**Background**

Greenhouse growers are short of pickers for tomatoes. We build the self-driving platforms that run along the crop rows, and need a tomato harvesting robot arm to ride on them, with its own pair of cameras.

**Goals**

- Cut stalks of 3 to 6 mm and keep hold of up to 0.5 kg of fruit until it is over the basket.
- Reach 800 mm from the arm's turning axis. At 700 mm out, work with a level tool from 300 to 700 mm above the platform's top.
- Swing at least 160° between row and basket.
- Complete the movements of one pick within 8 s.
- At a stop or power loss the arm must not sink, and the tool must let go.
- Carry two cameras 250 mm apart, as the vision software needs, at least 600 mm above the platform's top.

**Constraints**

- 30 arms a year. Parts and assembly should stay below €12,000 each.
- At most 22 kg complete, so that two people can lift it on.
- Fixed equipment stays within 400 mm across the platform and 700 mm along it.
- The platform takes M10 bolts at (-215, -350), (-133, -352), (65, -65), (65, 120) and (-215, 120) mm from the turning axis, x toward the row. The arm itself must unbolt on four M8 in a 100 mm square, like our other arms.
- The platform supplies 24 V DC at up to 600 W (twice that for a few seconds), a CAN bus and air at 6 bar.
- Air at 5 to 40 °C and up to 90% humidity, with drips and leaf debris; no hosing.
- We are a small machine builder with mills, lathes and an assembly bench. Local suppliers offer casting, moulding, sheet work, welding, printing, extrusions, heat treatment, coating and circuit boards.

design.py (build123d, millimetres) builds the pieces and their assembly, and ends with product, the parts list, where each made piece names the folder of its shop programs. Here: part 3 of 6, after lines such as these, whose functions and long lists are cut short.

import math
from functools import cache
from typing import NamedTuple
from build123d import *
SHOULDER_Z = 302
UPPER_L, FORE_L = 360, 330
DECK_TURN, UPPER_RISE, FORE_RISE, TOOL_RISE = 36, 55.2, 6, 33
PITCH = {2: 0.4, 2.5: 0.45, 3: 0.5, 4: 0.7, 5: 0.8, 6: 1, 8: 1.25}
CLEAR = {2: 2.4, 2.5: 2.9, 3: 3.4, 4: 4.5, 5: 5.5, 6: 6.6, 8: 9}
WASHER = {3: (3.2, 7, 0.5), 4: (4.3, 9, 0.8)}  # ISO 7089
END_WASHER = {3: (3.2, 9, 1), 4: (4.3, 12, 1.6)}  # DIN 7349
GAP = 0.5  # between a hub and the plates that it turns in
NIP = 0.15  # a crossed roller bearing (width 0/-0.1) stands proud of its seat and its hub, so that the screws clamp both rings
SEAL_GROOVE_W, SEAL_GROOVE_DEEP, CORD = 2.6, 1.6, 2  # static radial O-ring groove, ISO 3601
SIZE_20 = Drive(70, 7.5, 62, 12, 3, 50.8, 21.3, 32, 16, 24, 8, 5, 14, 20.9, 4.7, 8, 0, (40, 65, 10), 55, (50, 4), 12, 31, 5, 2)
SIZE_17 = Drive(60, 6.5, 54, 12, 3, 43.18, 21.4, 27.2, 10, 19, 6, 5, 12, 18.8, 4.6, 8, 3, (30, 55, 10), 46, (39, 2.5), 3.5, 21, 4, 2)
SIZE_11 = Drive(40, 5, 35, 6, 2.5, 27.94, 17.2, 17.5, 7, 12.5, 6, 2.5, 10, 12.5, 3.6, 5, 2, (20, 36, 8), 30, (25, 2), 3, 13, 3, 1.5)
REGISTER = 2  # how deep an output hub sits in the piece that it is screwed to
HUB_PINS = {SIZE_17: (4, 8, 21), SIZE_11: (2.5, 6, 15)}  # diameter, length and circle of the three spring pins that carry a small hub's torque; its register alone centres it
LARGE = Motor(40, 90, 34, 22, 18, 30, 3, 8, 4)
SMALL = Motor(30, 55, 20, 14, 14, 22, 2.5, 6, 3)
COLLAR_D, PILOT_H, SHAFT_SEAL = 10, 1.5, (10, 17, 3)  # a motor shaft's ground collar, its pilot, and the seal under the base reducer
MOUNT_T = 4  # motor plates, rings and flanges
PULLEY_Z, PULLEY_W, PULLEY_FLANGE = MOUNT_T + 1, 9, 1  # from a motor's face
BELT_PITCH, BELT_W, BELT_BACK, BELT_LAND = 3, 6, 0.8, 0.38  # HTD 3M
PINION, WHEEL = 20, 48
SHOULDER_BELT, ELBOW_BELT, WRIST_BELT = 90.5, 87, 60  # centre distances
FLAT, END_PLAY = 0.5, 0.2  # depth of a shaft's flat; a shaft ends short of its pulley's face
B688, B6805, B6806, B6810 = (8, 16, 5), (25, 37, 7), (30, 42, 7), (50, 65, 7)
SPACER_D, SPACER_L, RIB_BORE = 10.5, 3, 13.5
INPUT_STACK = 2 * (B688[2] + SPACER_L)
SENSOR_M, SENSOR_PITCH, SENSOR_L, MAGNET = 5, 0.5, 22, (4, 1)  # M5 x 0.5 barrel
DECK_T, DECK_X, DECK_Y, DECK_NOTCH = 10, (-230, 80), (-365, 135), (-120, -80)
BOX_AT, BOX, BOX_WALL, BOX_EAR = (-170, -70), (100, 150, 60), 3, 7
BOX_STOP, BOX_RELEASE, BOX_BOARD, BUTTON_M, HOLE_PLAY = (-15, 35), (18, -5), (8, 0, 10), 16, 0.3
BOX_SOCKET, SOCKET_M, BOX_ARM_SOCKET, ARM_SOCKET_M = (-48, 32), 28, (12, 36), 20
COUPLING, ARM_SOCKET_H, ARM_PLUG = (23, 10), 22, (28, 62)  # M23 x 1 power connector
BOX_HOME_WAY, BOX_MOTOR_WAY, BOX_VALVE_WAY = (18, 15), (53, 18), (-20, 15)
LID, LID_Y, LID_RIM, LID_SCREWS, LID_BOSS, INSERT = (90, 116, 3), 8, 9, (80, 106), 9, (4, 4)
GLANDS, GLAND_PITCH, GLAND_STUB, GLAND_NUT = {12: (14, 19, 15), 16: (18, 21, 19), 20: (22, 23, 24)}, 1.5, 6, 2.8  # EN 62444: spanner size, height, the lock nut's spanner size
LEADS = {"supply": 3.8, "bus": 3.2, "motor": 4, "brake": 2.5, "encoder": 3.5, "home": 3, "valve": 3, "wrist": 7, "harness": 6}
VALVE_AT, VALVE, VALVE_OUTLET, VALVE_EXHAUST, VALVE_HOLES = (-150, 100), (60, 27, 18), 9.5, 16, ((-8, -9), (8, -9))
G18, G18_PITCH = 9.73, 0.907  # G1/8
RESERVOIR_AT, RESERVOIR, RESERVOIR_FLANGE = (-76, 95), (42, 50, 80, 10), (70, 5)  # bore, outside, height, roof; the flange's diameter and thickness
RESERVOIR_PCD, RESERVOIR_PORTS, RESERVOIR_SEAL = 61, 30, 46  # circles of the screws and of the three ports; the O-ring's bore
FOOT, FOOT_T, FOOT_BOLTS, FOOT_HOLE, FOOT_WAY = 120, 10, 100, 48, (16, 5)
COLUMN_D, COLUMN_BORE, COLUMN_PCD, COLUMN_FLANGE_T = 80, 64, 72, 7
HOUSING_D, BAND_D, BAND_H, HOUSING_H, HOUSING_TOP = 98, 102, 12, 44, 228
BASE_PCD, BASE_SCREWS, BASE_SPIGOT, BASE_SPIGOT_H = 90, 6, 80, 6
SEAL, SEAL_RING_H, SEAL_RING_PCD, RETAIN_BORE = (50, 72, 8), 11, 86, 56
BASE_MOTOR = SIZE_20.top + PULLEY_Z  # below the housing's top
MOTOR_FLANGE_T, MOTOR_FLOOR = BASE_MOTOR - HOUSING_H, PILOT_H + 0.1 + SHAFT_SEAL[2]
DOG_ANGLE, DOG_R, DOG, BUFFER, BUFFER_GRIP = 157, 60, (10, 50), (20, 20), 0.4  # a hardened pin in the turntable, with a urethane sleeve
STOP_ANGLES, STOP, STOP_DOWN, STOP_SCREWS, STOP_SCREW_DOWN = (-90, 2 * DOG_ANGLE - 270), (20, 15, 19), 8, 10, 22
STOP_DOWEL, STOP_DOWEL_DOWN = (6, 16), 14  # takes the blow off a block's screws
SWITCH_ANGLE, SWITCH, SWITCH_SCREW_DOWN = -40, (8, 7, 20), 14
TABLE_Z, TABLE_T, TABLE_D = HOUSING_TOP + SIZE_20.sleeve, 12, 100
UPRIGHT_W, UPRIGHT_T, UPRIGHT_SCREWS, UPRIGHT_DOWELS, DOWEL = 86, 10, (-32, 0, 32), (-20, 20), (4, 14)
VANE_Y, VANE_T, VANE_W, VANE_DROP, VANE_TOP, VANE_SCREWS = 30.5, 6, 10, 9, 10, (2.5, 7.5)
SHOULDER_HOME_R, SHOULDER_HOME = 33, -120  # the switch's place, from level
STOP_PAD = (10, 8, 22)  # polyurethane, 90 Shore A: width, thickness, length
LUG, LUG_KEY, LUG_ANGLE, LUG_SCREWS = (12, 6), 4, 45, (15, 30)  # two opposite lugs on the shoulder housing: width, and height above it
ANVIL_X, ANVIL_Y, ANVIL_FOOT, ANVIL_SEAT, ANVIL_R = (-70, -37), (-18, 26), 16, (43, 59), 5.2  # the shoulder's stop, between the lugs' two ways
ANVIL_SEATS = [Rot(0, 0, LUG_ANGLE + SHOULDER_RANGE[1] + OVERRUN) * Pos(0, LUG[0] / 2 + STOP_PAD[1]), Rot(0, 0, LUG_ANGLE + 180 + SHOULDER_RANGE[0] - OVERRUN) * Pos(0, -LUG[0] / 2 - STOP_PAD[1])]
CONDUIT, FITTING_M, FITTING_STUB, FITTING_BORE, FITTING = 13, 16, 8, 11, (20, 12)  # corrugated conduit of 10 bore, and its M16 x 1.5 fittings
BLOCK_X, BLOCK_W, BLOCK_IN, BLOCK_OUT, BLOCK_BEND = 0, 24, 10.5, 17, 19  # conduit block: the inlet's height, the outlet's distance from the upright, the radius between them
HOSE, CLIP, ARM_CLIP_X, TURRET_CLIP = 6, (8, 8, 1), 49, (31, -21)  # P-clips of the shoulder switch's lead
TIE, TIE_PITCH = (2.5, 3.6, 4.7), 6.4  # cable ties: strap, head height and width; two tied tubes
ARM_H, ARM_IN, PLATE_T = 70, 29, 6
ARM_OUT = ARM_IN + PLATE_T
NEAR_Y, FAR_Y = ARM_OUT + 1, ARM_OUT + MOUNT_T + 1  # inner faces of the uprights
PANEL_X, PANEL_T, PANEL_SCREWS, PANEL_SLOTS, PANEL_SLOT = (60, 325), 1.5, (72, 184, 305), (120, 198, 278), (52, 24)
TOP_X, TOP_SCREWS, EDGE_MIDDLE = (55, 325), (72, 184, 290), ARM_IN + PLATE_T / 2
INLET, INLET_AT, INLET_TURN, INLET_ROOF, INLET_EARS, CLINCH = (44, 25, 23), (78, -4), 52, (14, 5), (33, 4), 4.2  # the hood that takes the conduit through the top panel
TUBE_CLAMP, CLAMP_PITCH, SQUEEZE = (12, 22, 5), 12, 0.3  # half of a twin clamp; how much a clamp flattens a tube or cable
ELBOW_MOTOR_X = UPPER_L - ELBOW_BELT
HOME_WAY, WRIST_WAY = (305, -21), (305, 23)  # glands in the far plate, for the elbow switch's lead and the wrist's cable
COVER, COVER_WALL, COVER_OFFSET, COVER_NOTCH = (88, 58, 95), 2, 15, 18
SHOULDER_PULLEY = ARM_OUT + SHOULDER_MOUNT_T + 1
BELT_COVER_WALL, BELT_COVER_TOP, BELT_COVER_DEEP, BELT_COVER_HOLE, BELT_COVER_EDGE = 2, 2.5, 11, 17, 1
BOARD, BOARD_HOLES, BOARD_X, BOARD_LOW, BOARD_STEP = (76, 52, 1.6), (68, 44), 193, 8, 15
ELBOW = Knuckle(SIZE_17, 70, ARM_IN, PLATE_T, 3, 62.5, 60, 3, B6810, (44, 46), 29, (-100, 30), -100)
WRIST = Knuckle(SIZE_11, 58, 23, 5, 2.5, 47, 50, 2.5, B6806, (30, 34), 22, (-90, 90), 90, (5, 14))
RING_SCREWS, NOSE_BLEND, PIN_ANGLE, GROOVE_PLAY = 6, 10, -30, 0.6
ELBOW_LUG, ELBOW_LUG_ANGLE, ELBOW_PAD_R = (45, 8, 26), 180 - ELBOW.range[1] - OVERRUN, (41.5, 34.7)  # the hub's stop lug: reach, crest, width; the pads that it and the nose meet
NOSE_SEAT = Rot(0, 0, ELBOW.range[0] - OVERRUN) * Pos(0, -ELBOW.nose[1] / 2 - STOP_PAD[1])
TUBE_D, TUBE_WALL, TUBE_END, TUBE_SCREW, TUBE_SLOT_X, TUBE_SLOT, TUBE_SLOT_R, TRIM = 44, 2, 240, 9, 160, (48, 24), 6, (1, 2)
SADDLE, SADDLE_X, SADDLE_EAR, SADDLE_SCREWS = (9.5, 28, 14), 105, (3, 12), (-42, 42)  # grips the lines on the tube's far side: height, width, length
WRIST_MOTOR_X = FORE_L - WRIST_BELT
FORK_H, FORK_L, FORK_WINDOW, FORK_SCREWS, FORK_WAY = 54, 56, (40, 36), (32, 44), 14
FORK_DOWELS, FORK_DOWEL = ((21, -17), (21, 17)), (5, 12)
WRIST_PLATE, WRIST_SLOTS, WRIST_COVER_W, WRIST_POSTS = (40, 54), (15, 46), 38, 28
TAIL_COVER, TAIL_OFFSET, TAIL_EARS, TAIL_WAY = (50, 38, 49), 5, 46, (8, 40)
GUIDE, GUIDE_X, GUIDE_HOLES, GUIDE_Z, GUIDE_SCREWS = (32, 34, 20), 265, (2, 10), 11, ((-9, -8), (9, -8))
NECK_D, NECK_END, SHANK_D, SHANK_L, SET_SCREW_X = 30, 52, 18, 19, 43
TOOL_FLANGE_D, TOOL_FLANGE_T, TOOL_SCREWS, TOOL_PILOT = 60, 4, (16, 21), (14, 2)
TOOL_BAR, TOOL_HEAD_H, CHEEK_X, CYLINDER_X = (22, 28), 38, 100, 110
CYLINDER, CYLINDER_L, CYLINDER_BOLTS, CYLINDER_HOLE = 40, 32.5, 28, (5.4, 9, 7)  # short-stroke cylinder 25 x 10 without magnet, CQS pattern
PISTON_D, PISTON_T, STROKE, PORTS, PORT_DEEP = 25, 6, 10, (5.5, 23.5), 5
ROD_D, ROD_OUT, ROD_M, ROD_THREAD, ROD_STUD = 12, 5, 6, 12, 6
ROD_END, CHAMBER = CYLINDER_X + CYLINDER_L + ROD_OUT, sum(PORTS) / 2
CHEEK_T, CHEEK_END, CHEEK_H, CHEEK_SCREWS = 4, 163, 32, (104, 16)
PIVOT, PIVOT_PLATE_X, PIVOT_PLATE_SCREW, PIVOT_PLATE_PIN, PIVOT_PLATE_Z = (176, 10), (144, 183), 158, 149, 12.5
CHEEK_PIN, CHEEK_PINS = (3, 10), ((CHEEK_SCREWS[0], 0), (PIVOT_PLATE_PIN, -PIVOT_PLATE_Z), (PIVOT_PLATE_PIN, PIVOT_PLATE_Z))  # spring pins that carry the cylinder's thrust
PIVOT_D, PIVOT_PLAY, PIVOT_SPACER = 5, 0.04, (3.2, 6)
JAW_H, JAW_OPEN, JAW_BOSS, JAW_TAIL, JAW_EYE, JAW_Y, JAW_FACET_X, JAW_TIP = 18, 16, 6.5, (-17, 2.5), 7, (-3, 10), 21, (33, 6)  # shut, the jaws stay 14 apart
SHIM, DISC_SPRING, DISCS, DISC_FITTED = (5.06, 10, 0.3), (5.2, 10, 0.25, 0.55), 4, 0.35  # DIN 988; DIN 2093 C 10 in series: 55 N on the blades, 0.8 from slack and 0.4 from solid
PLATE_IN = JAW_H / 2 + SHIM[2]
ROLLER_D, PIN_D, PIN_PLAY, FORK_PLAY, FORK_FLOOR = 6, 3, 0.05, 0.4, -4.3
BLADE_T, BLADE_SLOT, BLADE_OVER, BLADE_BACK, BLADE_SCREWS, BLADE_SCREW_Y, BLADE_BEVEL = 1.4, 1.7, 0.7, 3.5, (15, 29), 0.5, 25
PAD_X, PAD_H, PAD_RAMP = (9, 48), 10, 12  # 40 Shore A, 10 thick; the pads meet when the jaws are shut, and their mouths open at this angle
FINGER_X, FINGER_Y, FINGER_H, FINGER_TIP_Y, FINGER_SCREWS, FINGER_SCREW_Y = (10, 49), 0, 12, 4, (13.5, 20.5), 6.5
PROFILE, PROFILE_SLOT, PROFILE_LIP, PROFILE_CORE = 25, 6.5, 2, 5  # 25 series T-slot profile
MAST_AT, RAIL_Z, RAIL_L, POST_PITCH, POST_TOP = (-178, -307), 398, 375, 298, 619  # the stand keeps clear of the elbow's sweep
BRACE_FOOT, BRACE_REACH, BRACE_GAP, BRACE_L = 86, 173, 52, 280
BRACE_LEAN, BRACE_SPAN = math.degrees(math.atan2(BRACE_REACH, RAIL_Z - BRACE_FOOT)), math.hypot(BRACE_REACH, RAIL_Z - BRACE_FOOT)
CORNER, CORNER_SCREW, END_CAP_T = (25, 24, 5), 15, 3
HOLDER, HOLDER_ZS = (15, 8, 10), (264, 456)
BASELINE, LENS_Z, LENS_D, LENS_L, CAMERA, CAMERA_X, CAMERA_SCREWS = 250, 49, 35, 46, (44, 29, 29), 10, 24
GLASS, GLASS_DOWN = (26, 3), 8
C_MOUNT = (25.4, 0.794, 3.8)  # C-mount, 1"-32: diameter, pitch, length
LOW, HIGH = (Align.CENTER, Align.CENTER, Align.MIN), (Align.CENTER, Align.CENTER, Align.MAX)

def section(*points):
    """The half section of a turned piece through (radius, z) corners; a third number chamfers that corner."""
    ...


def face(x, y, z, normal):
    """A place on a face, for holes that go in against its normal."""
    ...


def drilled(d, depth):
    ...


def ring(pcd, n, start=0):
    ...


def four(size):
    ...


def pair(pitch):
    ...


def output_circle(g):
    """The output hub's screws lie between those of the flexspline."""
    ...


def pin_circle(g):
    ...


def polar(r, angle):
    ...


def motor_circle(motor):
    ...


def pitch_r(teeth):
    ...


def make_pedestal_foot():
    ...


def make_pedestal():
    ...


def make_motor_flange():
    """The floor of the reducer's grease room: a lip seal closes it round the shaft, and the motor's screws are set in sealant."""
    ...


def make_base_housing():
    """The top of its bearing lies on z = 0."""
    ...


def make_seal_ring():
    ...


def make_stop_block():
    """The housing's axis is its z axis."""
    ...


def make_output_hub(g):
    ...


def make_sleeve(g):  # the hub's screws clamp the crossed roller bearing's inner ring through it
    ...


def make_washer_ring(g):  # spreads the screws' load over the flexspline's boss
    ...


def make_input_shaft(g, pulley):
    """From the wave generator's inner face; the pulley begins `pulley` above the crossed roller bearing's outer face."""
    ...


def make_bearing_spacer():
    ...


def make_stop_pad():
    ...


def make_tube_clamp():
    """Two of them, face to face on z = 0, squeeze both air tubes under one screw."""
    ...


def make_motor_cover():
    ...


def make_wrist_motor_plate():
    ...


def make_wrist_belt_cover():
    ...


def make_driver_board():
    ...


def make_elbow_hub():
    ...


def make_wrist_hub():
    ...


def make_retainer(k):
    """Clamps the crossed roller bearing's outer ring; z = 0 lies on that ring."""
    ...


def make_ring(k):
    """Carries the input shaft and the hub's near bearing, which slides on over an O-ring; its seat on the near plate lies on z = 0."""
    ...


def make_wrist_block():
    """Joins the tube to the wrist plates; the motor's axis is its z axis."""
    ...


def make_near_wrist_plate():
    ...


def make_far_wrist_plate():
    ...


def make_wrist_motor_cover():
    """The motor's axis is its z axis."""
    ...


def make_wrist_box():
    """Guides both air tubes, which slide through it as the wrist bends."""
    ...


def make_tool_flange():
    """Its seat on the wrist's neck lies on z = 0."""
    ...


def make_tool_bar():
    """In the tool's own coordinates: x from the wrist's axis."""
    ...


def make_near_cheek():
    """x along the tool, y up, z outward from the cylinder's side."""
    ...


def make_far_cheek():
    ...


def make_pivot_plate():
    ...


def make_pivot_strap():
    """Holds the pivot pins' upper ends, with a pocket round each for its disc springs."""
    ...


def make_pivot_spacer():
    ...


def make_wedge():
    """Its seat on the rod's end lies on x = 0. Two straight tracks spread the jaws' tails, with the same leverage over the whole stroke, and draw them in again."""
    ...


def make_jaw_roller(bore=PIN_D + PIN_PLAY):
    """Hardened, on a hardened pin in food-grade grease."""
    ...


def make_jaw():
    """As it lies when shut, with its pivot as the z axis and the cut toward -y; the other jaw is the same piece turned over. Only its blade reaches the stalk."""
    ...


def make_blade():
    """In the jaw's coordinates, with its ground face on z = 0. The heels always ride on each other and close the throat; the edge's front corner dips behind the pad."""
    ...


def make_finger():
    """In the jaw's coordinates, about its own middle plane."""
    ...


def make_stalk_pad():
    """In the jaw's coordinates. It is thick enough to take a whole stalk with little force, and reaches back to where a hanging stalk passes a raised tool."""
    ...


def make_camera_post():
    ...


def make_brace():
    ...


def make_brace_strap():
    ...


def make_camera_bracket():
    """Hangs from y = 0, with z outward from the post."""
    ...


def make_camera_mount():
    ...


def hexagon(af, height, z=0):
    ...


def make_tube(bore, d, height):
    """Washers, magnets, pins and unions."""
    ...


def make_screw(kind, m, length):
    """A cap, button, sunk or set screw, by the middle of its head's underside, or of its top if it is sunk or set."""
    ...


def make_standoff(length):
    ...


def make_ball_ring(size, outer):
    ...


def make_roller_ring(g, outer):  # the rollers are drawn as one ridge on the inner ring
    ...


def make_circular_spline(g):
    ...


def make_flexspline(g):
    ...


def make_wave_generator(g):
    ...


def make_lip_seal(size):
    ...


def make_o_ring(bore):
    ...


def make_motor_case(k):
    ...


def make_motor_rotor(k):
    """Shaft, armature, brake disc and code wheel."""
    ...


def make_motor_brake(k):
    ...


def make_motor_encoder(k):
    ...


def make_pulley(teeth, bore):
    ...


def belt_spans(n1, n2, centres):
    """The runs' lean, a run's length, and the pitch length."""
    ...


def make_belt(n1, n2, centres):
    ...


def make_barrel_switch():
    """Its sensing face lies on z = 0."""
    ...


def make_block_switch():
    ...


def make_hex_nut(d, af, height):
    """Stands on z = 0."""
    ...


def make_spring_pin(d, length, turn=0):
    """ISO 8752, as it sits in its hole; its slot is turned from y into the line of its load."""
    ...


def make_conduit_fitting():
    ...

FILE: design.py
def make_gland(m, leads):
    """Tightened on its leads, each at its place; its seat lies on z = 0."""
    af, height, _ = GLANDS[m]
    with BuildPart() as gland:
        revolve(section((0, -GLAND_STUB), (m / 2, -GLAND_STUB, 0.5), (m / 2, 0), (af / 2 - 0.5, 0), (af / 2 - 0.5, height, 2), (0, height)), Axis.Z)
        add([hexagon(af, 5), hexagon(af, height / 3, height / 3)])
        with Locations((0, 0, 5)):
            drilled(m - 5, GLAND_STUB + 5)
        for name, place in leads.items():
            with Locations((*place, height)):
                drilled(LEADS[name], height)
    return gland.part


def make_bush(hole, length, bore):
    """A flanged nylon bush that guards a cable from a hole's edge; its slit, which closes in the hole, is not drawn"""
    r = hole / 2 + 0.02
    with BuildPart() as bush:
        revolve(section((bore / 2, -length), (r, -length, 0.3), (r, 0), (r + 1.5, 0), (r + 1.5, 1.5, 0.5), (bore / 2, 1.5, 0.5)), Axis.Z)
    return bush.part


def make_tube_trim():
    """Rubber edging round the slot of the forearm tube, whose axis is x; the slot faces z."""
    (length, width), (t, lip), r = TUBE_SLOT, TRIM, TUBE_D / 2
    with BuildPart() as trim:
        with BuildSketch():
            RectangleRounded(length + 2 * lip, width + 2 * lip, TUBE_SLOT_R + lip)
        extrude(amount=TUBE_D)
        Cylinder(r, 2 * length, rotation=(0, 90, 0), mode=Mode.SUBTRACT)
        with BuildSketch():
            RectangleRounded(length, width, TUBE_SLOT_R)
        extrude(amount=TUBE_D)
        with BuildSketch():
            RectangleRounded(length - 2 * t, width - 2 * t, TUBE_SLOT_R - t)
        extrude(amount=TUBE_D, mode=Mode.SUBTRACT)
        Cylinder(r - TUBE_WALL, 2 * length, rotation=(0, 90, 0), mode=Mode.SUBTRACT)
        Cylinder(r + t, 2 * length, rotation=(0, 90, 0), mode=Mode.INTERSECT)
    return trim.part


def make_tie(d, pitch):
    """A cable tie round one tube, or round two that lie `pitch` apart along x; its tail is cut flush."""
    with BuildPart() as tie:
        with BuildSketch():
            RectangleRounded(pitch + d + 2, d + 2, d / 2 + 0.95)
            RectangleRounded(pitch + d, d, d / 2 - 0.05, mode=Mode.SUBTRACT)
        extrude(amount=TIE[0] / 2, both=True)
        with Locations((0, (d + TIE[1]) / 2, 0)):
            Box(TIE[2], TIE[1], TIE[2])
    return tie.part


def make_disc_spring():
    """At its free height, about its own middle, with its rim down."""
    bore, d, t, free = DISC_SPRING
    with BuildPart() as disc:
        revolve(section((d / 2, -free / 2), (d / 2, t - free / 2), (bore / 2, free / 2), (bore / 2, free / 2 - t)), Axis.Z)
    return disc.part


def make_lead_clip():
    """A P-clip; its screw is the z axis and the lead runs along x."""
    reach, width, t = CLIP
    r = LEADS["home"] / 2
    with BuildPart() as clip:
        with BuildSketch(Plane.YZ):
            with Locations((-reach, r + t)):
                Circle(r + t)
            with Locations((-reach, 0)):
                Rectangle(reach + 5, 2 * t, align=(Align.MIN, Align.MIN))
            with Locations((-reach, r + t)):
                Circle(r, mode=Mode.SUBTRACT)
        extrude(amount=width / 2, both=True)
        Hole(CLEAR[3] / 2)
    return clip.part


def make_socket():
    r = SOCKET_M / 2
    with BuildPart() as socket:
        revolve(section((0, -12), (r, -12, 0.5), (r, 0), (r + 3, 0), (r + 3, 2.5), (r, 2.5), (r, 13), (r - 1.5, 13), (r - 1.5, 3), (0, 3)), Axis.Z)
        with Locations((0, 0, 3)):
            Cylinder(0.8, 7, align=LOW)
            for pcd, pins in ((19, 12), (9.5, 6)):
                with ring(pcd, pins):
                    Cylinder(0.8, 7, align=LOW)
    return socket.part


def make_arm_socket():  # its contacts are not drawn
    r = ARM_SOCKET_M / 2
    with BuildPart() as socket:
        revolve(section((0, -9), (r, -9, 0.5), (r, 0), (COUPLING[0] / 2, 0), (COUPLING[0] / 2, ARM_SOCKET_H, 0.5), (0, ARM_SOCKET_H)), Axis.Z)
        add(hexagon(25, 4))
    return socket.part


def make_arm_plug():
    """It meets its socket on z = 0; the conduit's fitting screws into its back."""
    (m, deep), (d, length), bore = COUPLING, ARM_PLUG, FITTING_M / 2
    back = length - deep
    with BuildPart() as plug:
        revolve(section((0, 0), (m / 2, 0), (m / 2, -deep), (d / 2, -deep, 0.5), (d / 2, deep, 0.5), (d / 2 - 1, deep), (d / 2 - 1, back, 2), (bore, back), (bore, 2 * deep), (0, 2 * deep)), Axis.Z)
    return plug.part


def make_release_button():
    """Its button lies sunk in a collar, against being leant on."""
    with BuildPart() as button:
        revolve(section((0, -24), (7.5, -24), (7.5, -12), (8, -12), (8, 0), (10, 0), (10, 7, 0.5), (7, 7), (7, 4), (0, 4)), Axis.Z)
    return button.part

def make_stop_button():
    with BuildPart() as button:
        revolve(section((0, -28), (7.5, -28), (7.5, -12), (8, -12), (8, 0), (10, 0), (10, 5), (6, 5), (6, 13), (15, 13, 1), (15, 23), (11, 27), (0, 27)), Axis.Z)
    return button.part


def make_valve():
    length, width, height = VALVE
    with BuildPart() as valve:
        Box(length, width, height, align=LOW)
        with Locations((-length / 2 - 2.5, 0, 0)):
            Box(5, 18, height, align=LOW)
        with Locations((length / 2 + 19, 0, 0)):  # pilot and coil
            Box(38, 22, height, align=LOW)
        with Locations(*[face(k * VALVE_OUTLET, width / 2, height / 2, (0, 1, 0)) for k in (-1, 1)], *[face(x, -width / 2, height / 2, (0, -1, 0)) for x in (-VALVE_EXHAUST, 0, VALVE_EXHAUST)]):
            drilled(G18, 8)
        with Locations(*VALVE_HOLES):
            Hole(1.65)
    return valve.part


def make_silencer():
    """A sintered exhaust silencer with a throttle screw, which sets the jaws' speed."""
    with BuildPart() as silencer:
        add(hexagon(13, 4))
        revolve(section((0, -6), (G18 / 2, -6), (G18 / 2, 4), (5.5, 4), (5.5, 12, 1), (2, 12), (2, 19), (0, 19)), Axis.Z)
    return silencer.part


def make_push_in(thread, stub, af, height):
    with BuildPart() as fitting:
        add(hexagon(af, 4))
        Cylinder(af / 2 - 0.2, height, align=LOW)
        Cylinder(thread / 2, stub, align=HIGH)
        Hole(1.25)
        with Locations((0, 0, height)):
            drilled(HOSE + 0.1, height - 2)
    return fitting.part


def make_valve_elbow():
    """Its seat lies on z = 0, and its tube goes in along y."""
    with BuildPart() as elbow:
        add(hexagon(13, 4))
        Cylinder(G18 / 2, 6, align=HIGH)
        Cylinder(6, 14, align=LOW)
        with Locations(face(0, 18, 8, (0, 1, 0))):
            Cylinder(5.5, 18, align=HIGH)
            drilled(HOSE + 0.1, 14)
            drilled(3, 20)
        with Locations((0, 0, 8)):
            drilled(2.5, 14)
    return elbow.part


def make_hand_vent():
    with BuildPart() as vent:
        add(hexagon(13, 4))
        revolve(section((0, -6), (G18 / 2, -6), (G18 / 2, 4), (4, 4), (4, 9), (7, 9), (7, 17, 1), (0, 17)), Axis.Z)
    return vent.part


def make_cylinder_body():
    hole, well, deep = CYLINDER_HOLE
    with BuildPart() as body:
        with BuildSketch():
            RectangleRounded(CYLINDER, CYLINDER, 4)
        extrude(amount=CYLINDER_L)
        with Locations((0, 0, CYLINDER_L)):
            drilled(ROD_D + 0.06, CYLINDER_L / 2)
            with four((CYLINDER_BOLTS, CYLINDER_BOLTS)):
                drilled(hole, CYLINDER_L)
                drilled(well, deep)
        with Locations((0, 0, CHAMBER)):
            Cylinder(PISTON_D / 2, PISTON_T + STROKE, mode=Mode.SUBTRACT)
            Cylinder(PISTON_D / 2 - 1, PORTS[1] - PORTS[0] + 3, mode=Mode.SUBTRACT)  # the ports' way behind the piston
        with Locations(*[face(-CYLINDER / 2, 0, z, (-1, 0, 0)) for z in PORTS]):
            drilled(5, PORT_DEEP)
            drilled(2, CYLINDER / 4)
    return body.part


def make_piston_rod():
    low, shoulder, r = CHAMBER - (STROKE + PISTON_T) / 2, CYLINDER_L + ROD_OUT, PISTON_D / 2 - 0.03
    with BuildPart() as rod:
        revolve(section((0, low), (r, low), (r, low + PISTON_T), (ROD_D / 2, low + PISTON_T), (ROD_D / 2, shoulder), (0, shoulder)), Axis.Z)
        with Locations((0, 0, shoulder)):
            drilled(ROD_M, ROD_THREAD)
    return rod.part


def make_slot_nut():
    """Its shoulders lie on z = 0, the slot runs along y."""
    with BuildPart() as nut:
        with BuildSketch(Plane.XZ):
            Polygon((-3.3, -5), (3.3, -5), (6.2, -2), (6.2, 0), (-6.2, 0), (-6.2, -2), align=None)
        extrude(amount=6, both=True)
        Hole(3)
    return nut.part


def make_corner_bracket():
    leg, w, t = CORNER
    with BuildPart() as corner:
        with BuildSketch(Plane.YZ):
            Polygon((0, 0), (leg, 0), (leg, t), (t, leg), (0, leg), align=None)
        extrude(amount=w / 2, both=True)
        with Locations((0, t + leg / 2, t)):
            Box(w - 2 * t, leg, leg, align=LOW, mode=Mode.SUBTRACT)
        with Locations(face(0, CORNER_SCREW, t, (0, 0, 1)), face(0, t, CORNER_SCREW, (0, 1, 0))):
            drilled(CLEAR[6], t)
    return corner.part


def make_end_cap():
    with BuildPart() as cap:
        with BuildSketch():
            RectangleRounded(PROFILE, PROFILE, 1.5)
        extrude(amount=END_CAP_T)
        Cylinder(PROFILE_CORE / 2 + 0.02, 8, align=HIGH)
    return cap.part


def make_cable_holder():
    """Its foot is pushed into a slot that runs along y."""
    w, length, h = HOLDER
    with BuildPart() as holder:
        with BuildSketch(Plane.XZ):
            with Locations((0, h / 2)):
                RectangleRounded(w, h, 2)
                SlotOverall(w - 3, h - 4, mode=Mode.SUBTRACT)
        extrude(amount=length / 2, both=True)
        Box(PROFILE_SLOT + 0.04, length, 4, align=HIGH)
    return holder.part


def make_camera():
    with BuildPart() as camera:
        Box(*CAMERA)
        chamfer(camera.edges().filter_by(Axis.X), 1.5)
        with Locations(Pos(0, 0, -CAMERA[2] / 2) * Rot(180, 0, 0)), GridLocations(CAMERA_SCREWS, 0, 2, 1):
            drilled(3, 6)
        with Locations(Pos(CAMERA[0] / 2, 0, 0) * Rot(0, 90, 0)):
            drilled(C_MOUNT[0], C_MOUNT[2] + 1)
    return camera.part


def make_lens():
    """The barrel, with a groove for its front glass."""
    r, (mount, _, deep), (glass, t), seat = LENS_D / 2, C_MOUNT, GLASS, LENS_L - GLASS_DOWN
    with BuildPart() as lens:
        revolve(section((mount / 2 - 3, -deep), (mount / 2, -deep), (mount / 2, 0), (CAMERA[1] / 2, 0), (CAMERA[1] / 2, 5), (r - 2.5, 5), (r - 2.5, LENS_L - 7), (r, LENS_L - 7, 0.5), (r, LENS_L, 0.5),
                        (r - 2, LENS_L), (glass / 2 - 1, seat + t + 1), (glass / 2 - 1, seat + t), (glass / 2, seat + t), (glass / 2, seat), (mount / 2 - 3, seat)), Axis.Z)
    return lens.part


# ======== Frames

NEAR, FAR, FLIP = Rot(90, 0, 0), Rot(-90, 0, 0), Rot(180, 0, 0)
TURRET, DECK = Pos(0, 0, SHOULDER_Z), Rot(0, 0, DECK_TURN)
UPPER = TURRET * Rot(0, -UPPER_RISE, 0)
FORE = Pos((UPPER * Pos(UPPER_L, 0, 0)).position) * Rot(0, -FORE_RISE, 0)
TOOL = Pos((FORE * Pos(FORE_L, 0, 0)).position) * Rot(0, -TOOL_RISE, 0)


def up(z):
    return Pos(0, 0, z)


def near(link, x, out):
    """On a link's near side, `out` from its middle plane, with z toward the viewer."""
    return link * Pos(x, -out, 0) * NEAR


def far(link, x, out):
    return link * Pos(x, out, 0) * FAR


def each(frame, pattern, piece):
    """Copies of a piece over a pattern of places."""
    places = pattern.locations if hasattr(pattern, "locations") else [p if isinstance(p, Location) else Pos(*p) for p in pattern]
    return [frame * place * piece for place in places]


def slot(bar, z, turn):
    """On a face of a profile, with z outward and y along its slot."""
    return near(bar * up(z) * Rot(0, 0, turn), 0, PROFILE / 2)


def hub_pin_place(k, link, x):
    """Where a knuckle's hub pins begin: half in the hub, half in the far plate."""
    return far(link, x, k.inside + REGISTER - NIP - HUB_PINS[k.drive][1] / 2 - 0.2)


def pin_place(k, spline):
    return spline * FLIP * polar(k.retainer_pcd / 2, PIN_ANGLE) * up(-k.pin_seat)


def set_screw_place(g, length):
    return Pos(g.shaft / 2 - FLAT + length, 0, g.seat + g.w + g.hub_h / 2) * Rot(0, 90, 0)


# Each reducer has a frame on the link of its circular spline and one on the link of its flexspline.
BASE_SPLINE, BASE_CUP = DECK * up(HOUSING_TOP) * FLIP, up(HOUSING_TOP) * FLIP
SHOULDER_SPLINE, SHOULDER_CUP = far(UPPER, 0, -ARM_IN), far(TURRET, 0, -ARM_IN)
ELBOW_SPLINE, ELBOW_CUP = near(FORE, 0, -ELBOW.back), near(UPPER, UPPER_L, -ELBOW.back)
WRIST_SPLINE, WRIST_CUP = near(TOOL, 0, -WRIST.back), near(FORE, FORE_L, -WRIST.back)
LEAN, RUN, _ = belt_spans(WHEEL, PINION, SHOULDER_BELT)
SHOULDER_INPUT, PINION_TURN = SHOULDER_SPLINE * Rot(0, 0, -math.degrees(LEAN)), Rot(0, 0, math.degrees(RUN % BELT_PITCH / pitch_r(PINION) - LEAN))
SHOULDER_SHAFT, ELBOW_SHAFT, WRIST_SHAFT = ARM_IN + SHOULDER_PULLEY, ELBOW.back + ARM_OUT + PULLEY_Z, WRIST.back + WRIST.outside + PULLEY_Z
BASE_DRIVE, SHOULDER_DRIVE = DECK * up(HOUSING_TOP - BASE_MOTOR), far(UPPER, SHOULDER_BELT, SHOULDER_PULLEY - PULLEY_Z)
ELBOW_DRIVE, WRIST_DRIVE = near(UPPER, ELBOW_MOTOR_X, ARM_OUT), near(FORE, WRIST_MOTOR_X, WRIST.outside)
NEAR_UPRIGHT, FAR_UPRIGHT = near(TURRET, 0, NEAR_Y), near(TURRET * Rot(0, 0, 180), 0, FAR_Y)
SHOULDER_COVER, ELBOW_COVER = near(UPPER, SHOULDER_BELT + COVER_OFFSET, ARM_OUT), far(UPPER, ELBOW_MOTOR_X - COVER_OFFSET, ARM_OUT) * Rot(0, 0, 180)
BOARDS = [near(UPPER, BOARD_X, BOARD_LOW - ARM_IN + k * (BOARD_STEP + BOARD[2])) * Rot(0, 0, turn) for k, turn in enumerate((0, 0, 180))]
JUNCTION, AIR = DECK * Pos(*BOX_AT, DECK_T), DECK * Pos(*VALVE_AT, DECK_T) * Rot(0, 0, 180)
STORE, VALVE_ELBOW = DECK * Pos(*RESERVOIR_AT, DECK_T), near(AIR * up(VALVE[2] / 2), 0, VALVE[1] / 2)
STORE_PORTS = [STORE * up(RESERVOIR[2]) * polar(RESERVOIR_PORTS / 2, 120 * k) for k in range(3)]  # from the platform, to the valve, hand vent
BASE_BOARD, SOCKET = JUNCTION * Pos(*BOX_BOARD) * Rot(0, 0, 90), JUNCTION * Pos(-BOX[0] / 2, *BOX_SOCKET) * Rot(0, -90, 0)
IN_SLOT, ACROSS = up(-PROFILE_LIP), Rot(0, 0, 90) * NEAR
ARM_SOCKET, LARGE_GLAND = near(JUNCTION * up(BOX_ARM_SOCKET[1]), BOX_ARM_SOCKET[0], BOX[1] / 2), JUNCTION * Pos(BOX[0] / 2, *BOX_MOTOR_WAY) * ACROSS
SMALL_GLANDS = [JUNCTION * Pos(BOX[0] / 2, *BOX_HOME_WAY) * ACROSS, far(JUNCTION * up(BOX_VALVE_WAY[1]), BOX_VALVE_WAY[0], BOX[1] / 2)]
HOME_GLAND, WRIST_GLAND = [far(UPPER * up(z), x, ARM_OUT) for x, z in (HOME_WAY, WRIST_WAY)]
ROOF, CONDUIT_BLOCK = UPPER * up(ARM_H / 2 + PANEL_T), Pos(BLOCK_X, -NEAR_Y - UPRIGHT_T, TABLE_Z) * NEAR
CONDUIT_INLET = ROOF * Pos(*INLET_AT) * Rot(0, 0, INLET_TURN)
FITTINGS = [ARM_SOCKET * up(ARM_SOCKET_H + ARM_PLUG[1] - COUPLING[1]), CONDUIT_BLOCK * Pos(0, BLOCK_IN, BLOCK_OUT + BLOCK_BEND),
            CONDUIT_BLOCK * Pos(0, BLOCK_IN + BLOCK_BEND, BLOCK_OUT) * FAR, CONDUIT_INLET * Pos(-INLET[0] / 2, 0, INLET[2] / 2) * Rot(0, -90, 0)]
TUBE_CLAMPS, FOREARM_SADDLE = [ROOF * Pos(x, EDGE_MIDDLE, TUBE_CLAMP[2]) for x in TOP_SCREWS], FORE * Pos(SADDLE_X, 0, 0) * ACROSS
LEAD_CLIPS = [UPPER * Pos(ARM_CLIP_X, EDGE_MIDDLE, ARM_H / 2) * Rot(0, 0, -90), FAR_UPRIGHT * Pos(*TURRET_CLIP, UPRIGHT_T) * Rot(0, 0, 90)]
ANVIL, LUGS = near(TURRET, 0, -ANVIL_Y[1]), [SHOULDER_SPLINE * Rot(0, 0, turn - LUG_ANGLE) for turn in (0, 180)]
SHOULDER_PADS = [seat * Pos(ANVIL_SEAT[0] + GAP + STOP_PAD[0] / 2, side * STOP_PAD[1] / 2, z) for seat, side in zip(ANVIL_SEATS, (-1, 1)) for z in (0, STOP_PAD[2])]
ELBOW_PADS = [Pos(-ELBOW_PAD_R[0], -STOP_PAD[1] / 2, (ELBOW_LUG[2] - STOP_PAD[2]) / 2 - ELBOW.back), NOSE_SEAT * Pos(ELBOW_PAD_R[1], STOP_PAD[1] / 2, -STOP_PAD[2] / 2)]
VANE, STOP_DOG = Pos(UPRIGHT_W / 2, -VANE_Y, TABLE_Z), up(TABLE_Z + TABLE_T - DOG[1]) * polar(DOG_R, DOG_ANGLE)
STOPS, SHOULDER_SWITCH = [DECK * Rot(0, 0, angle) * up(HOUSING_TOP) for angle in STOP_ANGLES], FAR_UPRIGHT * polar(SHOULDER_HOME_R, 180 - SHOULDER_HOME)
SWITCH_AT = DECK * Rot(0, 0, SWITCH_ANGLE) * Pos(HOUSING_D / 2, 0, HOUSING_TOP)
MAST, HEAD = DECK * Pos(*MAST_AT, 0), DECK * Pos(*MAST_AT, POST_TOP)
RAIL, POSTS = far(MAST * up(RAIL_Z), 0, 0), [MAST * Pos(0, k * POST_PITCH / 2, RAIL_Z + PROFILE / 2) for k in (-1, 1)]
BRACES = [MAST * up(BRACE_FOOT) * Rot(0, 0, turn) * Rot(BRACE_LEAN, 0, 0) for turn in (0, 180)]
CORNERS = [place * Pos(0, PROFILE / 2, 0) for place in (*[MAST * up(DECK_T) * Rot(0, 0, turn) for turn in (90, -90)],
                                                        *[MAST * up(RAIL_Z - PROFILE / 2) * Rot(0, 0, turn) * FLIP for turn in (0, 180)], *[post * Rot(0, 0, 180) for post in POSTS])]
CORNER_FEET, CORNER_BACKS = [corner * Pos(0, CORNER_SCREW, 0) for corner in CORNERS], [far(corner * up(CORNER_SCREW), 0, 0) for corner in CORNERS]
BRACKETS = [slot(HEAD * Pos(0, k * POST_PITCH / 2, 0), 0, turn) for k, turn in ((-1, 0), (1, 180))]
HOLDERS = [slot(MAST * Pos(0, k * POST_PITCH / 2, 0), HOLDER_ZS[abs(k)], 90) for k in (0, -1, 1)]
EYES = [HEAD * Pos(CAMERA_X, k * BASELINE / 2, 0) for k in (-1, 1)]
AIR_CYLINDER = TOOL * Pos(CYLINDER_X, 0, 0) * Rot(0, 90, 0)
SIDES = (TOOL, TOOL * FLIP)
JAWS = [side * Pos(*PIVOT) * Rot(0, 0, JAW_OPEN) for side in SIDES]
DISC_STACK = [Pos(PIVOT[0], y, JAW_H / 2 + (k + 0.5) * DISC_FITTED) * Rot(180 * k, 0, 0) for k in range(DISCS) for y in (-PIVOT[1], PIVOT[1])]
FINGERS = [jaw * up(-k * (JAW_H + FINGER_H) / 2) for jaw, k in zip(JAWS, (1, -1))]
UNION, UNION_RISE = (10, 28), 22
UNIONS = [FORE * Pos(x, y, z) * Rot(0, 90 - UNION_RISE, 0) for x, y, z in ((352, 73, 108), (347, 85, 114))]  # the loop bows to the far side, long enough for the wrist to point down
UNION_TIE = UNIONS[1] * up(-3.5) * Rot(0, 0, 90)
BASE_TIE, WRIST_TIE = DECK * Pos(-129, -25, 212) * Rot(-45, 20, 0), FORE * Pos(GUIDE_X + GUIDE[0] / 2 + 9, sum(GUIDE_HOLES) / 2, FORK_H / 2 + GUIDE_Z + 1) * Rot(0, 77, 90)
SHOULDER_TIE = TURRET * Pos(-108, 23, -33) * Rot(-55, -3, 0)  # like the others, it rides on the tube and is fast to no link


# ======== Assembly

STEEL, BLACK_STEEL, ZINC = "stainless steel", "blackened steel", "zinc steel"
# Stainless screws are A2-70, the others 10.9 or 12.9. All that sit in a moving link or in a shaft's end are set with medium threadlocker.
SCREWS = {
    "Motor screw": ("sunk", 3, 10, STEEL), "Long end screw": ("button", 4, 12, STEEL), "Long flexspline screw": ("cap", 5, 14, BLACK_STEEL),
    "Long spline screw": ("cap", 3, 14, BLACK_STEEL), "Long sunk screw": ("sunk", 4, 20, STEEL), "Pedestal screw": ("cap", 4, 25, STEEL),
    "Plate screw": ("sunk", 4, 14, STEEL), "Stop screw": ("cap", 3, 20, STEEL), "Switch screw": ("cap", 3, 8, BLACK_STEEL), "Blade screw": ("cap", 2, 6, STEEL),
    "Finger screw": ("button", 3, 20, BLACK_STEEL), "Cylinder screw": ("cap", 5, 35, STEEL), "Rod stud": ("set", ROD_M, 16, STEEL), "Strap screw": ("sunk", 3, 30, STEEL),
    "Cheek screw": ("button", 3, 10, BLACK_STEEL), "Pivot plate screw": ("button", 2.5, 10, STEEL), "Small flexspline screw": ("cap", 2.5, 10, BLACK_STEEL),
    "Small spline screw": ("cap", 2.5, 10, BLACK_STEEL), "Small sunk screw": ("sunk", 2.5, 8, STEEL), "Small cover screw": ("button", 2.5, 6, STEEL),
    "Small set screw": ("set", 2, 4, BLACK_STEEL), "Fork screw": ("sunk", 3, 12, STEEL), "Wrist tension screw": ("button", 3, 16, STEEL),
    "End screw": ("button", 4, 8, STEEL), "Button screw": ("button", 3, 8, STEEL), "Ear screw": ("cap", 3, 14, STEEL), "Box screw": ("cap", 3, 25, BLACK_STEEL),
    "Flexspline screw": ("cap", 5, 12, BLACK_STEEL), "Spline screw": ("cap", 3, 12, BLACK_STEEL), "Generator set screw": ("set", 3, 5, BLACK_STEEL),
    "Hub screw": ("button", 4, 12, ZINC), "Cap screw": ("sunk", 3, 16, STEEL), "Elbow tension screw": ("button", 4, 10, STEEL),
    "Shoulder tension screw": ("button", 4, 22, STEEL), "Board screw": ("button", 3, 6, STEEL), "Camera screw": ("cap", 3, 40, STEEL),
    "Mast foot screw": ("sunk", 6, 25, STEEL), "Corner screw": ("button", 6, 12, STEEL), "Valve screw": ("cap", 3, 25, STEEL), "Reservoir screw": ("button", 4, 12, STEEL), "Bracket screw": ("sunk", 6, 16, STEEL),
    "Deck screw": ("cap", 8, 20, STEEL), "Turret screw": ("cap", 5, 14, BLACK_STEEL), "Lid screw": ("button", 3, 8, STEEL),
    "Hub sunk screw": ("sunk", 5, 16, BLACK_STEEL), "Block screw": ("button", 4, 12, ZINC), "Cover screw": ("cap", 2.5, 10, BLACK_STEEL),
    "Shank set screw": ("set", 5, 5, BLACK_STEEL), "Lug screw": ("sunk", 4, 16, STEEL), "Shoulder stop screw": ("cap", 5, 16, BLACK_STEEL),
    "Saddle screw": ("button", 3, 6, STEEL), "Clip screw": ("button", 3, 8, STEEL), "Inlet screw": ("button", 3, 8, STEEL), "Tube clamp screw": ("button", 2.5, 16, STEEL)}
STANDARD = {"cap": "ISO4762", "button": "ISO7380", "sunk": "ISO10642", "set": "ISO4026"}
ABOVE, BELOW, FRONT, BEHIND = [0, 0, 1], [0, 0, -1], [0, -1, 0], [0, 1, 0]


def screw(name):
    return make_screw(*SCREWS[name][:3])


def spot(frame, x=0, y=0, z=0):
    return [round(v, 3) for v in (frame * Pos(x, y, z)).position]


def way(frame, x, y, z):
    return list(((frame * Pos(x, y, z)).position - frame.position).normalized())


def moves(frame, *steps):
    return [[round(v, 3) for v in (frame * Pos(*step)).position - frame.position] for step in steps]


def run(name, first, last):
    return [f"{name}-{k}" for k in range(first, last + 1)]


def put(side, *copies, travel=45):
    return {"put": list(copies), "from": side, "travel": travel} if side else {"put": list(copies)}


def out_of_box(place):
    """A lock nut's way: off its thread, to the junction box's middle, and up through the lid's opening."""
    return [*moves(place, (0, 0, -22)), spot(Pos((JUNCTION * Pos(0, LID_Y, BOX[2] / 2)).position - (place * up(-27)).position)), [0, 0, BOX[2]]]


def made(name, material, finish, **more):
    return {name: {"folder": name.lower().replace(" ", "_"), "material": material, "finish": finish, **more}}


def bought(name, finish, material, grams, *threads):
    return {"bought": name, "finish": finish, "material": material, "grams": grams, **({"threads": list(threads)} if threads else {})}


def thread(male, d, start, end, pitch=None):
    return {"male": male, "d": d, "pitch": pitch or PITCH[d], "from": list(start), "to": list(end)}


def hinge(name, on, moves, frame, axis, **more):
    return {"name": name, "type": "hinge", "on": on, "moves": moves, "at": spot(frame), "axis": axis, **more}


def via(body, frame, *points):
    """Points of a cable's way, each (x, y, z) with its heading, in a frame on that body."""
    return [[body, spot(frame, *p[:3]), way(frame, *p[3:])] for p in points]


def cable(d, finish, *ways):
    return {"d": d, "finish": finish, "through": [point for part in ways for point in part]}


if __name__ == "__main__":
    bearing_spacer, stop_pad, motor_cover, driver_board = make_bearing_spacer(), make_stop_pad(), make_motor_cover(), make_driver_board()
    conduit_fitting, small_gland, lead_clip, tube_clamp = make_conduit_fitting(), make_gland(12, {"home": (0, 0)}), make_lead_clip(), make_tube_clamp()
    camera_mount, camera_bracket, slot_nut, barrel_switch = make_camera_mount(), make_camera_bracket(), make_slot_nut(), make_barrel_switch()
    camera_post, brace, brace_strap, corner_bracket = make_camera_post(), make_brace(), make_brace_strap(), make_corner_bracket()
    washer, end_washer, magnet, dowel = make_tube(*WASHER[4]), make_tube(*END_WASHER[4]), make_tube(0, *MAGNET), make_tube(0, *DOWEL)
    short_standoff, long_standoff, valve_fitting, switch_nut = make_standoff(BOARD_LOW), make_standoff(BOARD_STEP), make_push_in(G18, 6, 13, 16), make_hex_nut(SENSOR_M, 8, 2.5)

    assembly = Compound(children=[
        # Base joint
        BASE_DRIVE * make_motor_flange(),  # Motor flange-1
        BASE_DRIVE * up(MOTOR_FLANGE_T + 1.5 + SEAL_GROOVE_W / 2) * make_o_ring(76),  # Base O-ring-1
        BASE_DRIVE * make_motor_case(LARGE),  # Large motor case-1
        BASE_DRIVE * make_motor_rotor(LARGE),  # Large motor rotor-1
        BASE_DRIVE * make_motor_brake(LARGE),  # Large motor brake-1
        BASE_DRIVE * make_motor_encoder(LARGE),  # Large motor encoder-1
        *each(BASE_DRIVE * up(MOTOR_FLOOR), motor_circle(LARGE), screw("Motor screw")),  # Motor screw
        BASE_DRIVE * up(MOTOR_FLOOR - SHAFT_SEAL[2]) * make_lip_seal(SHAFT_SEAL),  # Shaft seal-1
        BASE_SPLINE * up(SIZE_20.seat) * make_wave_generator(SIZE_20),  # Wave generator 20-1
        BASE_SPLINE * up(SIZE_20.seat) * FLIP * end_washer,  # End washer-1
        BASE_SPLINE * up(SIZE_20.seat - END_WASHER[4][2]) * FLIP * screw("Long end screw"),  # Long end screw-1
        DECK * up(HOUSING_TOP) * make_base_housing(),  # Base housing-1
        BASE_SPLINE * make_roller_ring(SIZE_20, True),  # Roller bearing 20 outer ring-1
        BASE_CUP * make_roller_ring(SIZE_20, False),  # Roller bearing 20 inner ring-1
        BASE_CUP * make_output_hub(SIZE_20),  # Output hub 20-1
        BASE_CUP * up(-SIZE_20.sleeve) * make_sleeve(SIZE_20),  # Sleeve 20-1
        BASE_CUP * up(SIZE_20.seat) * make_flexspline(SIZE_20),  # Flexspline 20-1
        BASE_CUP * up(SIZE_20.face + SIZE_20.boss_t) * make_washer_ring(SIZE_20),  # Washer ring 20-1
        *each(BASE_CUP * up(SIZE_20.face + SIZE_20.boss_t + SIZE_20.ring_t), ring(SIZE_20.boss_pcd, SIZE_20.boss_n), screw("Long flexspline screw")),  # Long flexspline screw
        BASE_SPLINE * up(SIZE_20.seat) * make_circular_spline(SIZE_20),  # Circular spline 20-1
        *each(BASE_SPLINE * up(SIZE_20.seat + SIZE_20.w), ring(SIZE_20.pcd, SIZE_20.n), screw("Long spline screw")),  # Long spline screw
        DECK * up(HOUSING_TOP) * make_seal_ring(),  # Seal ring-1
        *each(DECK * up(HOUSING_TOP + SEAL_RING_H), ring(SEAL_RING_PCD, BASE_SCREWS), screw("Long sunk screw")),  # Long sunk screw
        up(HOUSING_TOP + SEAL_RING_H) * FLIP * make_lip_seal(SEAL),  # Lip seal-1
        DECK * up(DECK_T + FOOT_T) * make_pedestal(),  # Pedestal-1
        *each(BASE_DRIVE * up(-COLUMN_FLANGE_T) * FLIP, ring(BASE_PCD, BASE_SCREWS), screw("Pedestal screw")),  # Pedestal screw
        DECK * up(DECK_T) * make_pedestal_foot(),  # Pedestal foot-1
        *each(DECK * up(DECK_T) * FLIP, ring(COLUMN_PCD, BASE_SCREWS, 30), screw("Plate screw")),  # Plate screw
        *[stop * Pos(HOUSING_D / 2 - STOP_DOWEL[1] / 2, 0, -STOP_DOWEL_DOWN) * Rot(0, 90, 0) * make_tube(0, *STOP_DOWEL) for stop in STOPS],  # Stop dowel
        *[stop * up(-STOP_DOWN) * make_stop_block() for stop in STOPS],  # Stop block
        *[copy for stop in STOPS for copy in each(stop * Pos(HOUSING_D / 2 + STOP[1] - 3.5, 0, -STOP_SCREW_DOWN) * Rot(0, 90, 0), pair(STOP_SCREWS), screw("Stop screw"))],  # Stop screw
        SWITCH_AT * make_block_switch(),  # Base home switch-1
        SWITCH_AT * Pos(SWITCH[1] - 3.5, 0, -SWITCH_SCREW_DOWN) * Rot(0, 90, 0) * screw("Switch screw"),  # Switch screw-1
        # Shears
        JAWS[0] * make_jaw(),  # Jaw-1
        JAWS[0] * make_blade(),  # Blade-1
        *each(JAWS[0] * up(BLADE_T), [(x, BLADE_SCREW_Y) for x in BLADE_SCREWS], screw("Blade screw")),  # Blade screw
        FINGERS[0] * make_finger(),  # Finger-1
        *each(FINGERS[0] * FLIP * up(FINGER_H / 2), [(x, -FINGER_SCREW_Y) for x in FINGER_SCREWS], screw("Finger screw")),  # Finger screw
        FINGERS[0] * up(-PAD_H / 2) * make_stalk_pad(),  # Stalk pad-1
        JAWS[0] * Pos(*JAW_TAIL) * make_jaw_roller(),  # Jaw roller-1
        JAWS[0] * Pos(*JAW_TAIL, -JAW_H / 2) * make_tube(0, PIN_D, JAW_H),  # Jaw pin-1
        JAWS[1] * make_jaw(),  # Jaw-2
        JAWS[1] * make_blade(),  # Blade-2
        *each(JAWS[1] * up(BLADE_T), [(x, BLADE_SCREW_Y) for x in BLADE_SCREWS], screw("Blade screw")),  # Blade screw
        FINGERS[1] * make_finger(),  # Finger-2
        *each(FINGERS[1] * up(FINGER_H / 2), [(x, FINGER_SCREW_Y) for x in FINGER_SCREWS], screw("Finger screw")),  # Finger screw
        FINGERS[1] * up(-PAD_H / 2) * make_stalk_pad(),  # Stalk pad-2
        JAWS[1] * Pos(*JAW_TAIL) * make_jaw_roller(),  # Jaw roller-2
        JAWS[1] * Pos(*JAW_TAIL, -JAW_H / 2) * make_tube(0, PIN_D, JAW_H),  # Jaw pin-2
        TOOL * make_tool_bar(),  # Tool bar-1
        TOOL * Pos(NECK_END, 0, 0) * Rot(0, 90, 0) * make_tool_flange(),  # Tool flange-1
        *each(TOOL * Pos(NECK_END, 0, 0) * Rot(0, -90, 0), four(TOOL_SCREWS[::-1]), screw("Motor screw")),  # Motor screw
        AIR_CYLINDER * make_cylinder_body(),  # Cylinder body-1
        AIR_CYLINDER * make_piston_rod(),  # Piston rod-1

        *each(AIR_CYLINDER * up(CYLINDER_L - CYLINDER_HOLE[2]), four((CYLINDER_BOLTS, CYLINDER_BOLTS)), screw("Cylinder screw")),  # Cylinder screw
        *each(TOOL, [(CYLINDER_X + x, 0, CYLINDER / 2) for x in PORTS], make_push_in(5, 4, 10, 12)),  # Cylinder fitting
        AIR_CYLINDER * up(CYLINDER_L + ROD_OUT + ROD_STUD) * screw("Rod stud"),  # Rod stud-1
        TOOL * Pos(ROD_END, 0, 0) * make_wedge(),  # Wedge-1
        TOOL * make_pivot_plate(),  # Pivot plate-1
        *each(TOOL * Pos(PIVOT[0], 0, -CHEEK_H / 2), pair(2 * PIVOT[1]), make_tube(0, PIVOT_D, CHEEK_H)),  # Pivot pin
        TOOL * Pos(PIVOT[0], -PIVOT[1], -PLATE_IN) * make_tube(*SHIM),  # Jaw shim-1
        TOOL * Pos(PIVOT[0], 0, 0) * make_pivot_spacer(),  # Pivot spacer-1
        *each(TOOL, DISC_STACK, make_disc_spring()),  # Disc spring
        TOOL * make_pivot_strap(),  # Pivot strap-1
        TOOL * Pos(PIVOT[0], 0, CHEEK_H / 2) * screw("Strap screw"),  # Strap screw-1
        near(TOOL, 0, CYLINDER / 2) * make_near_cheek(),  # Near cheek-1
        near(TOOL * Rot(0, 0, 180), 0, CYLINDER / 2) * make_far_cheek(),  # Far cheek-1
        *[copy for side in (near, far) for copy in each(side(TOOL, 0, CYLINDER / 2 + CHEEK_T - CHEEK_PIN[1]), CHEEK_PINS, make_spring_pin(*CHEEK_PIN, 90))],  # Cheek pin
        *each(near(TOOL, CHEEK_SCREWS[0], CYLINDER / 2 + CHEEK_T), pair(CHEEK_SCREWS[1]), screw("Cheek screw")),  # Cheek screw
        *each(near(TOOL, PIVOT_PLATE_SCREW, CYLINDER / 2 + CHEEK_T), pair(2 * PIVOT_PLATE_Z), screw("Pivot plate screw")),  # Pivot plate screw
        *each(far(TOOL, CHEEK_SCREWS[0], CYLINDER / 2 + CHEEK_T), pair(CHEEK_SCREWS[1]), screw("Cheek screw")),  # Cheek screw
        *each(far(TOOL, PIVOT_PLATE_SCREW, CYLINDER / 2 + CHEEK_T), pair(2 * PIVOT_PLATE_Z), screw("Pivot plate screw")),  # Pivot plate screw
        # Wrist
        WRIST_SPLINE * make_wrist_hub(),  # Wrist hub-1
        WRIST_SPLINE * make_roller_ring(SIZE_11, True),  # Roller bearing 11 outer ring-1
        WRIST_CUP * make_roller_ring(SIZE_11, False),  # Roller bearing 11 inner ring-1
        WRIST_CUP * make_output_hub(SIZE_11),  # Output hub 11-1
        *each(hub_pin_place(WRIST, FORE, FORE_L), pin_circle(SIZE_11), make_spring_pin(*HUB_PINS[SIZE_11][:2])),  # Wrist hub pin
        WRIST_CUP * up(-SIZE_11.sleeve) * make_sleeve(SIZE_11),  # Sleeve 11-1
        WRIST_CUP * up(SIZE_11.seat) * make_flexspline(SIZE_11),  # Flexspline 11-1
        WRIST_CUP * up(SIZE_11.face + SIZE_11.boss_t) * make_washer_ring(SIZE_11),  # Washer ring 11-1
        *each(WRIST_CUP * up(SIZE_11.face + SIZE_11.boss_t + SIZE_11.ring_t), ring(SIZE_11.boss_pcd, SIZE_11.boss_n), screw("Small flexspline screw")),  # Small flexspline screw
        WRIST_SPLINE * up(SIZE_11.seat) * make_circular_spline(SIZE_11),  # Circular spline 11-1
        *each(WRIST_SPLINE * up(SIZE_11.seat + SIZE_11.w), ring(SIZE_11.pcd, SIZE_11.n), screw("Small spline screw")),  # Small spline screw
        WRIST_SPLINE * FLIP * make_retainer(WRIST),  # Wrist retainer-1
        *each(WRIST_SPLINE * FLIP * up(WRIST.retainer_t), ring(WRIST.retainer_pcd, RING_SCREWS), screw("Small sunk screw")),  # Small sunk screw
        WRIST_SPLINE * FLIP * polar(WRIST.home_r, 180 + WRIST.home) * up(WRIST.retainer_t - MAGNET[1]) * magnet,  # Home magnet-1
        pin_place(WRIST, WRIST_SPLINE) * make_tube(0, *WRIST.pin),  # Wrist stop pin-1
        WRIST_SPLINE * up(WRIST.width - WRIST.bearing[2]) * make_ball_ring(WRIST.bearing, True),  # Wrist bearing outer ring-1
        WRIST_SPLINE * up(WRIST.width - WRIST.bearing[2]) * make_ball_ring(WRIST.bearing, False),  # Wrist bearing inner ring-1
        near(FORE, FORE_L, WRIST.outside) * make_ring(WRIST),  # Wrist ring-1
        WRIST_CUP * up(WRIST.width - WRIST.bearing[2] / 2) * make_o_ring(WRIST.bearing[0] - 2 * CORD),  # Wrist O-ring-1
        WRIST_CUP * up(WRIST_SHAFT - INPUT_STACK) * make_ball_ring(B688, True),  # Input bearing outer ring-1
        WRIST_CUP * up(WRIST_SHAFT - INPUT_STACK) * make_ball_ring(B688, False),  # Input bearing inner ring-1
        WRIST_CUP * up(SIZE_11.seat) * make_input_shaft(SIZE_11, WRIST_SHAFT),  # Wrist input shaft-1
        WRIST_CUP * up(WRIST_SHAFT - INPUT_STACK + B688[2]) * bearing_spacer,  # Bearing spacer-1
        WRIST_CUP * up(WRIST_SHAFT - INPUT_STACK / 2) * make_ball_ring(B688, True),  # Input bearing outer ring-2
        WRIST_CUP * up(WRIST_SHAFT - INPUT_STACK / 2) * make_ball_ring(B688, False),  # Input bearing inner ring-2
        WRIST_CUP * up(SIZE_11.seat) * make_wave_generator(SIZE_11),  # Wave generator 11-1
        WRIST_CUP * up(SIZE_11.seat) * FLIP * make_tube(2.7, 8, 0.8),  # Generator washer-1
        WRIST_CUP * up(SIZE_11.seat - 0.8) * FLIP * screw("Small cover screw"),  # Small cover screw-1
        WRIST_CUP * set_screw_place(SIZE_11, 4) * screw("Small set screw"),  # Small set screw-1
        WRIST_DRIVE * make_wrist_motor_plate(),  # Wrist motor plate-1
        WRIST_DRIVE * make_motor_case(SMALL),  # Small motor case-1
        WRIST_DRIVE * make_motor_rotor(SMALL),  # Small motor rotor-1
        WRIST_DRIVE * make_motor_brake(SMALL),  # Small motor brake-1
        WRIST_DRIVE * make_motor_encoder(SMALL),  # Small motor encoder-1
        *each(WRIST_DRIVE * up(MOUNT_T), motor_circle(SMALL), screw("Small sunk screw")),  # Small sunk screw
        near(FORE, WRIST_MOTOR_X, 0) * make_wrist_block(),  # Wrist block-1
        *[copy for side in (far, near) for copy in each(side(FORE, WRIST_MOTOR_X, WRIST.outside - END_PLAY - FORK_DOWEL[1]), FORK_DOWELS, make_tube(0, *FORK_DOWEL))],  # Fork dowel
        far(FORE, FORE_L, WRIST.inside) * make_far_wrist_plate(),  # Far wrist plate-1
        *each(far(FORE, WRIST_MOTOR_X, WRIST.outside), four(FORK_SCREWS), screw("Fork screw")),  # Fork screw
        *each(far(FORE, FORE_L, WRIST.outside), output_circle(SIZE_11), screw("Cheek screw")),  # Cheek screw
        near(FORE, FORE_L, WRIST.inside) * make_near_wrist_plate(),  # Near wrist plate-1
        *each(WRIST_DRIVE, four(FORK_SCREWS), screw("Fork screw")),  # Fork screw
        *each(near(FORE, FORE_L, WRIST.outside + MOUNT_T), ring(WRIST.ring_pcd, RING_SCREWS), screw("Small sunk screw")),  # Small sunk screw
        *each(WRIST_DRIVE * up(MOUNT_T), four(WRIST_SLOTS), make_tube(*WASHER[3])),  # Small washer
        *each(WRIST_DRIVE * up(MOUNT_T + WASHER[3][2]), four(WRIST_SLOTS), screw("Wrist tension screw")),  # Wrist tension screw
        WRIST_CUP * up(WRIST_SHAFT - SPACER_L) * bearing_spacer,  # Bearing spacer-2
        WRIST_CUP * up(WRIST_SHAFT) * make_pulley(PINION, 8),  # Pulley-1
        WRIST_CUP * up(WRIST_SHAFT) * up(PULLEY_W) * end_washer,  # End washer-2
        WRIST_CUP * up(WRIST_SHAFT) * up(PULLEY_W + END_WASHER[4][2]) * screw("End screw"),  # End screw-1
        WRIST_DRIVE * up(PULLEY_Z) * make_pulley(PINION, 6),  # Small bore pulley-1
        WRIST_DRIVE * up(PULLEY_Z) * up(PULLEY_W) * make_tube(*END_WASHER[3]),  # Small end washer-1
        WRIST_DRIVE * up(PULLEY_Z) * up(PULLEY_W + END_WASHER[3][2]) * screw("Button screw"),  # Button screw-1
        WRIST_DRIVE * up(PULLEY_Z + PULLEY_W / 2) * make_belt(PINION, PINION, WRIST_BELT),  # Wrist belt-1
        *each(near(FORE, FORE_L - WRIST_BELT / 2, WRIST.outside), pair(WRIST_POSTS), long_standoff),  # Long standoff
        near(FORE, FORE_L - WRIST_BELT / 2, WRIST.outside + MOUNT_T) * make_wrist_belt_cover(),  # Wrist belt cover-1
        *each(near(FORE, FORE_L - WRIST_BELT / 2, WRIST.outside + MOUNT_T + BELT_COVER_DEEP + BELT_COVER_TOP), pair(WRIST_POSTS), screw("Button screw")),  # Button screw
        far(FORE, FORE_L - WRIST.home_r, WRIST.inside + GAP) * barrel_switch,  # Home switch-1
        far(FORE, FORE_L - WRIST.home_r, WRIST.outside) * switch_nut,  # Switch nut-1
        far(FORE, WRIST_MOTOR_X, WRIST.outside) * make_wrist_motor_cover(),  # Wrist motor cover-1
        *each(far(FORE, WRIST_MOTOR_X, WRIST.outside + 3), pair(TAIL_EARS), screw("Ear screw")),  # Ear screw
        FORE * Pos(GUIDE_X, 0, FORK_H / 2) * make_wrist_box(),  # Wrist box-1
        *each(FORE * Pos(GUIDE_X, 0, FORK_H / 2 + GUIDE[2] - 3.5), GUIDE_SCREWS, screw("Box screw")),  # Box screw
        # Forearm
        ELBOW_SPLINE * make_elbow_hub(),  # Elbow hub-1
        ELBOW_SPLINE * make_roller_ring(SIZE_17, True),  # Roller bearing 17 outer ring-1
        ELBOW_CUP * make_roller_ring(SIZE_17, False),  # Roller bearing 17 inner ring-1
        ELBOW_CUP * make_output_hub(SIZE_17),  # Output hub 17-1
        *each(hub_pin_place(ELBOW, UPPER, UPPER_L), pin_circle(SIZE_17), make_spring_pin(*HUB_PINS[SIZE_17][:2])),  # Elbow hub pin
        ELBOW_CUP * up(-SIZE_17.sleeve) * make_sleeve(SIZE_17),  # Sleeve 17-1
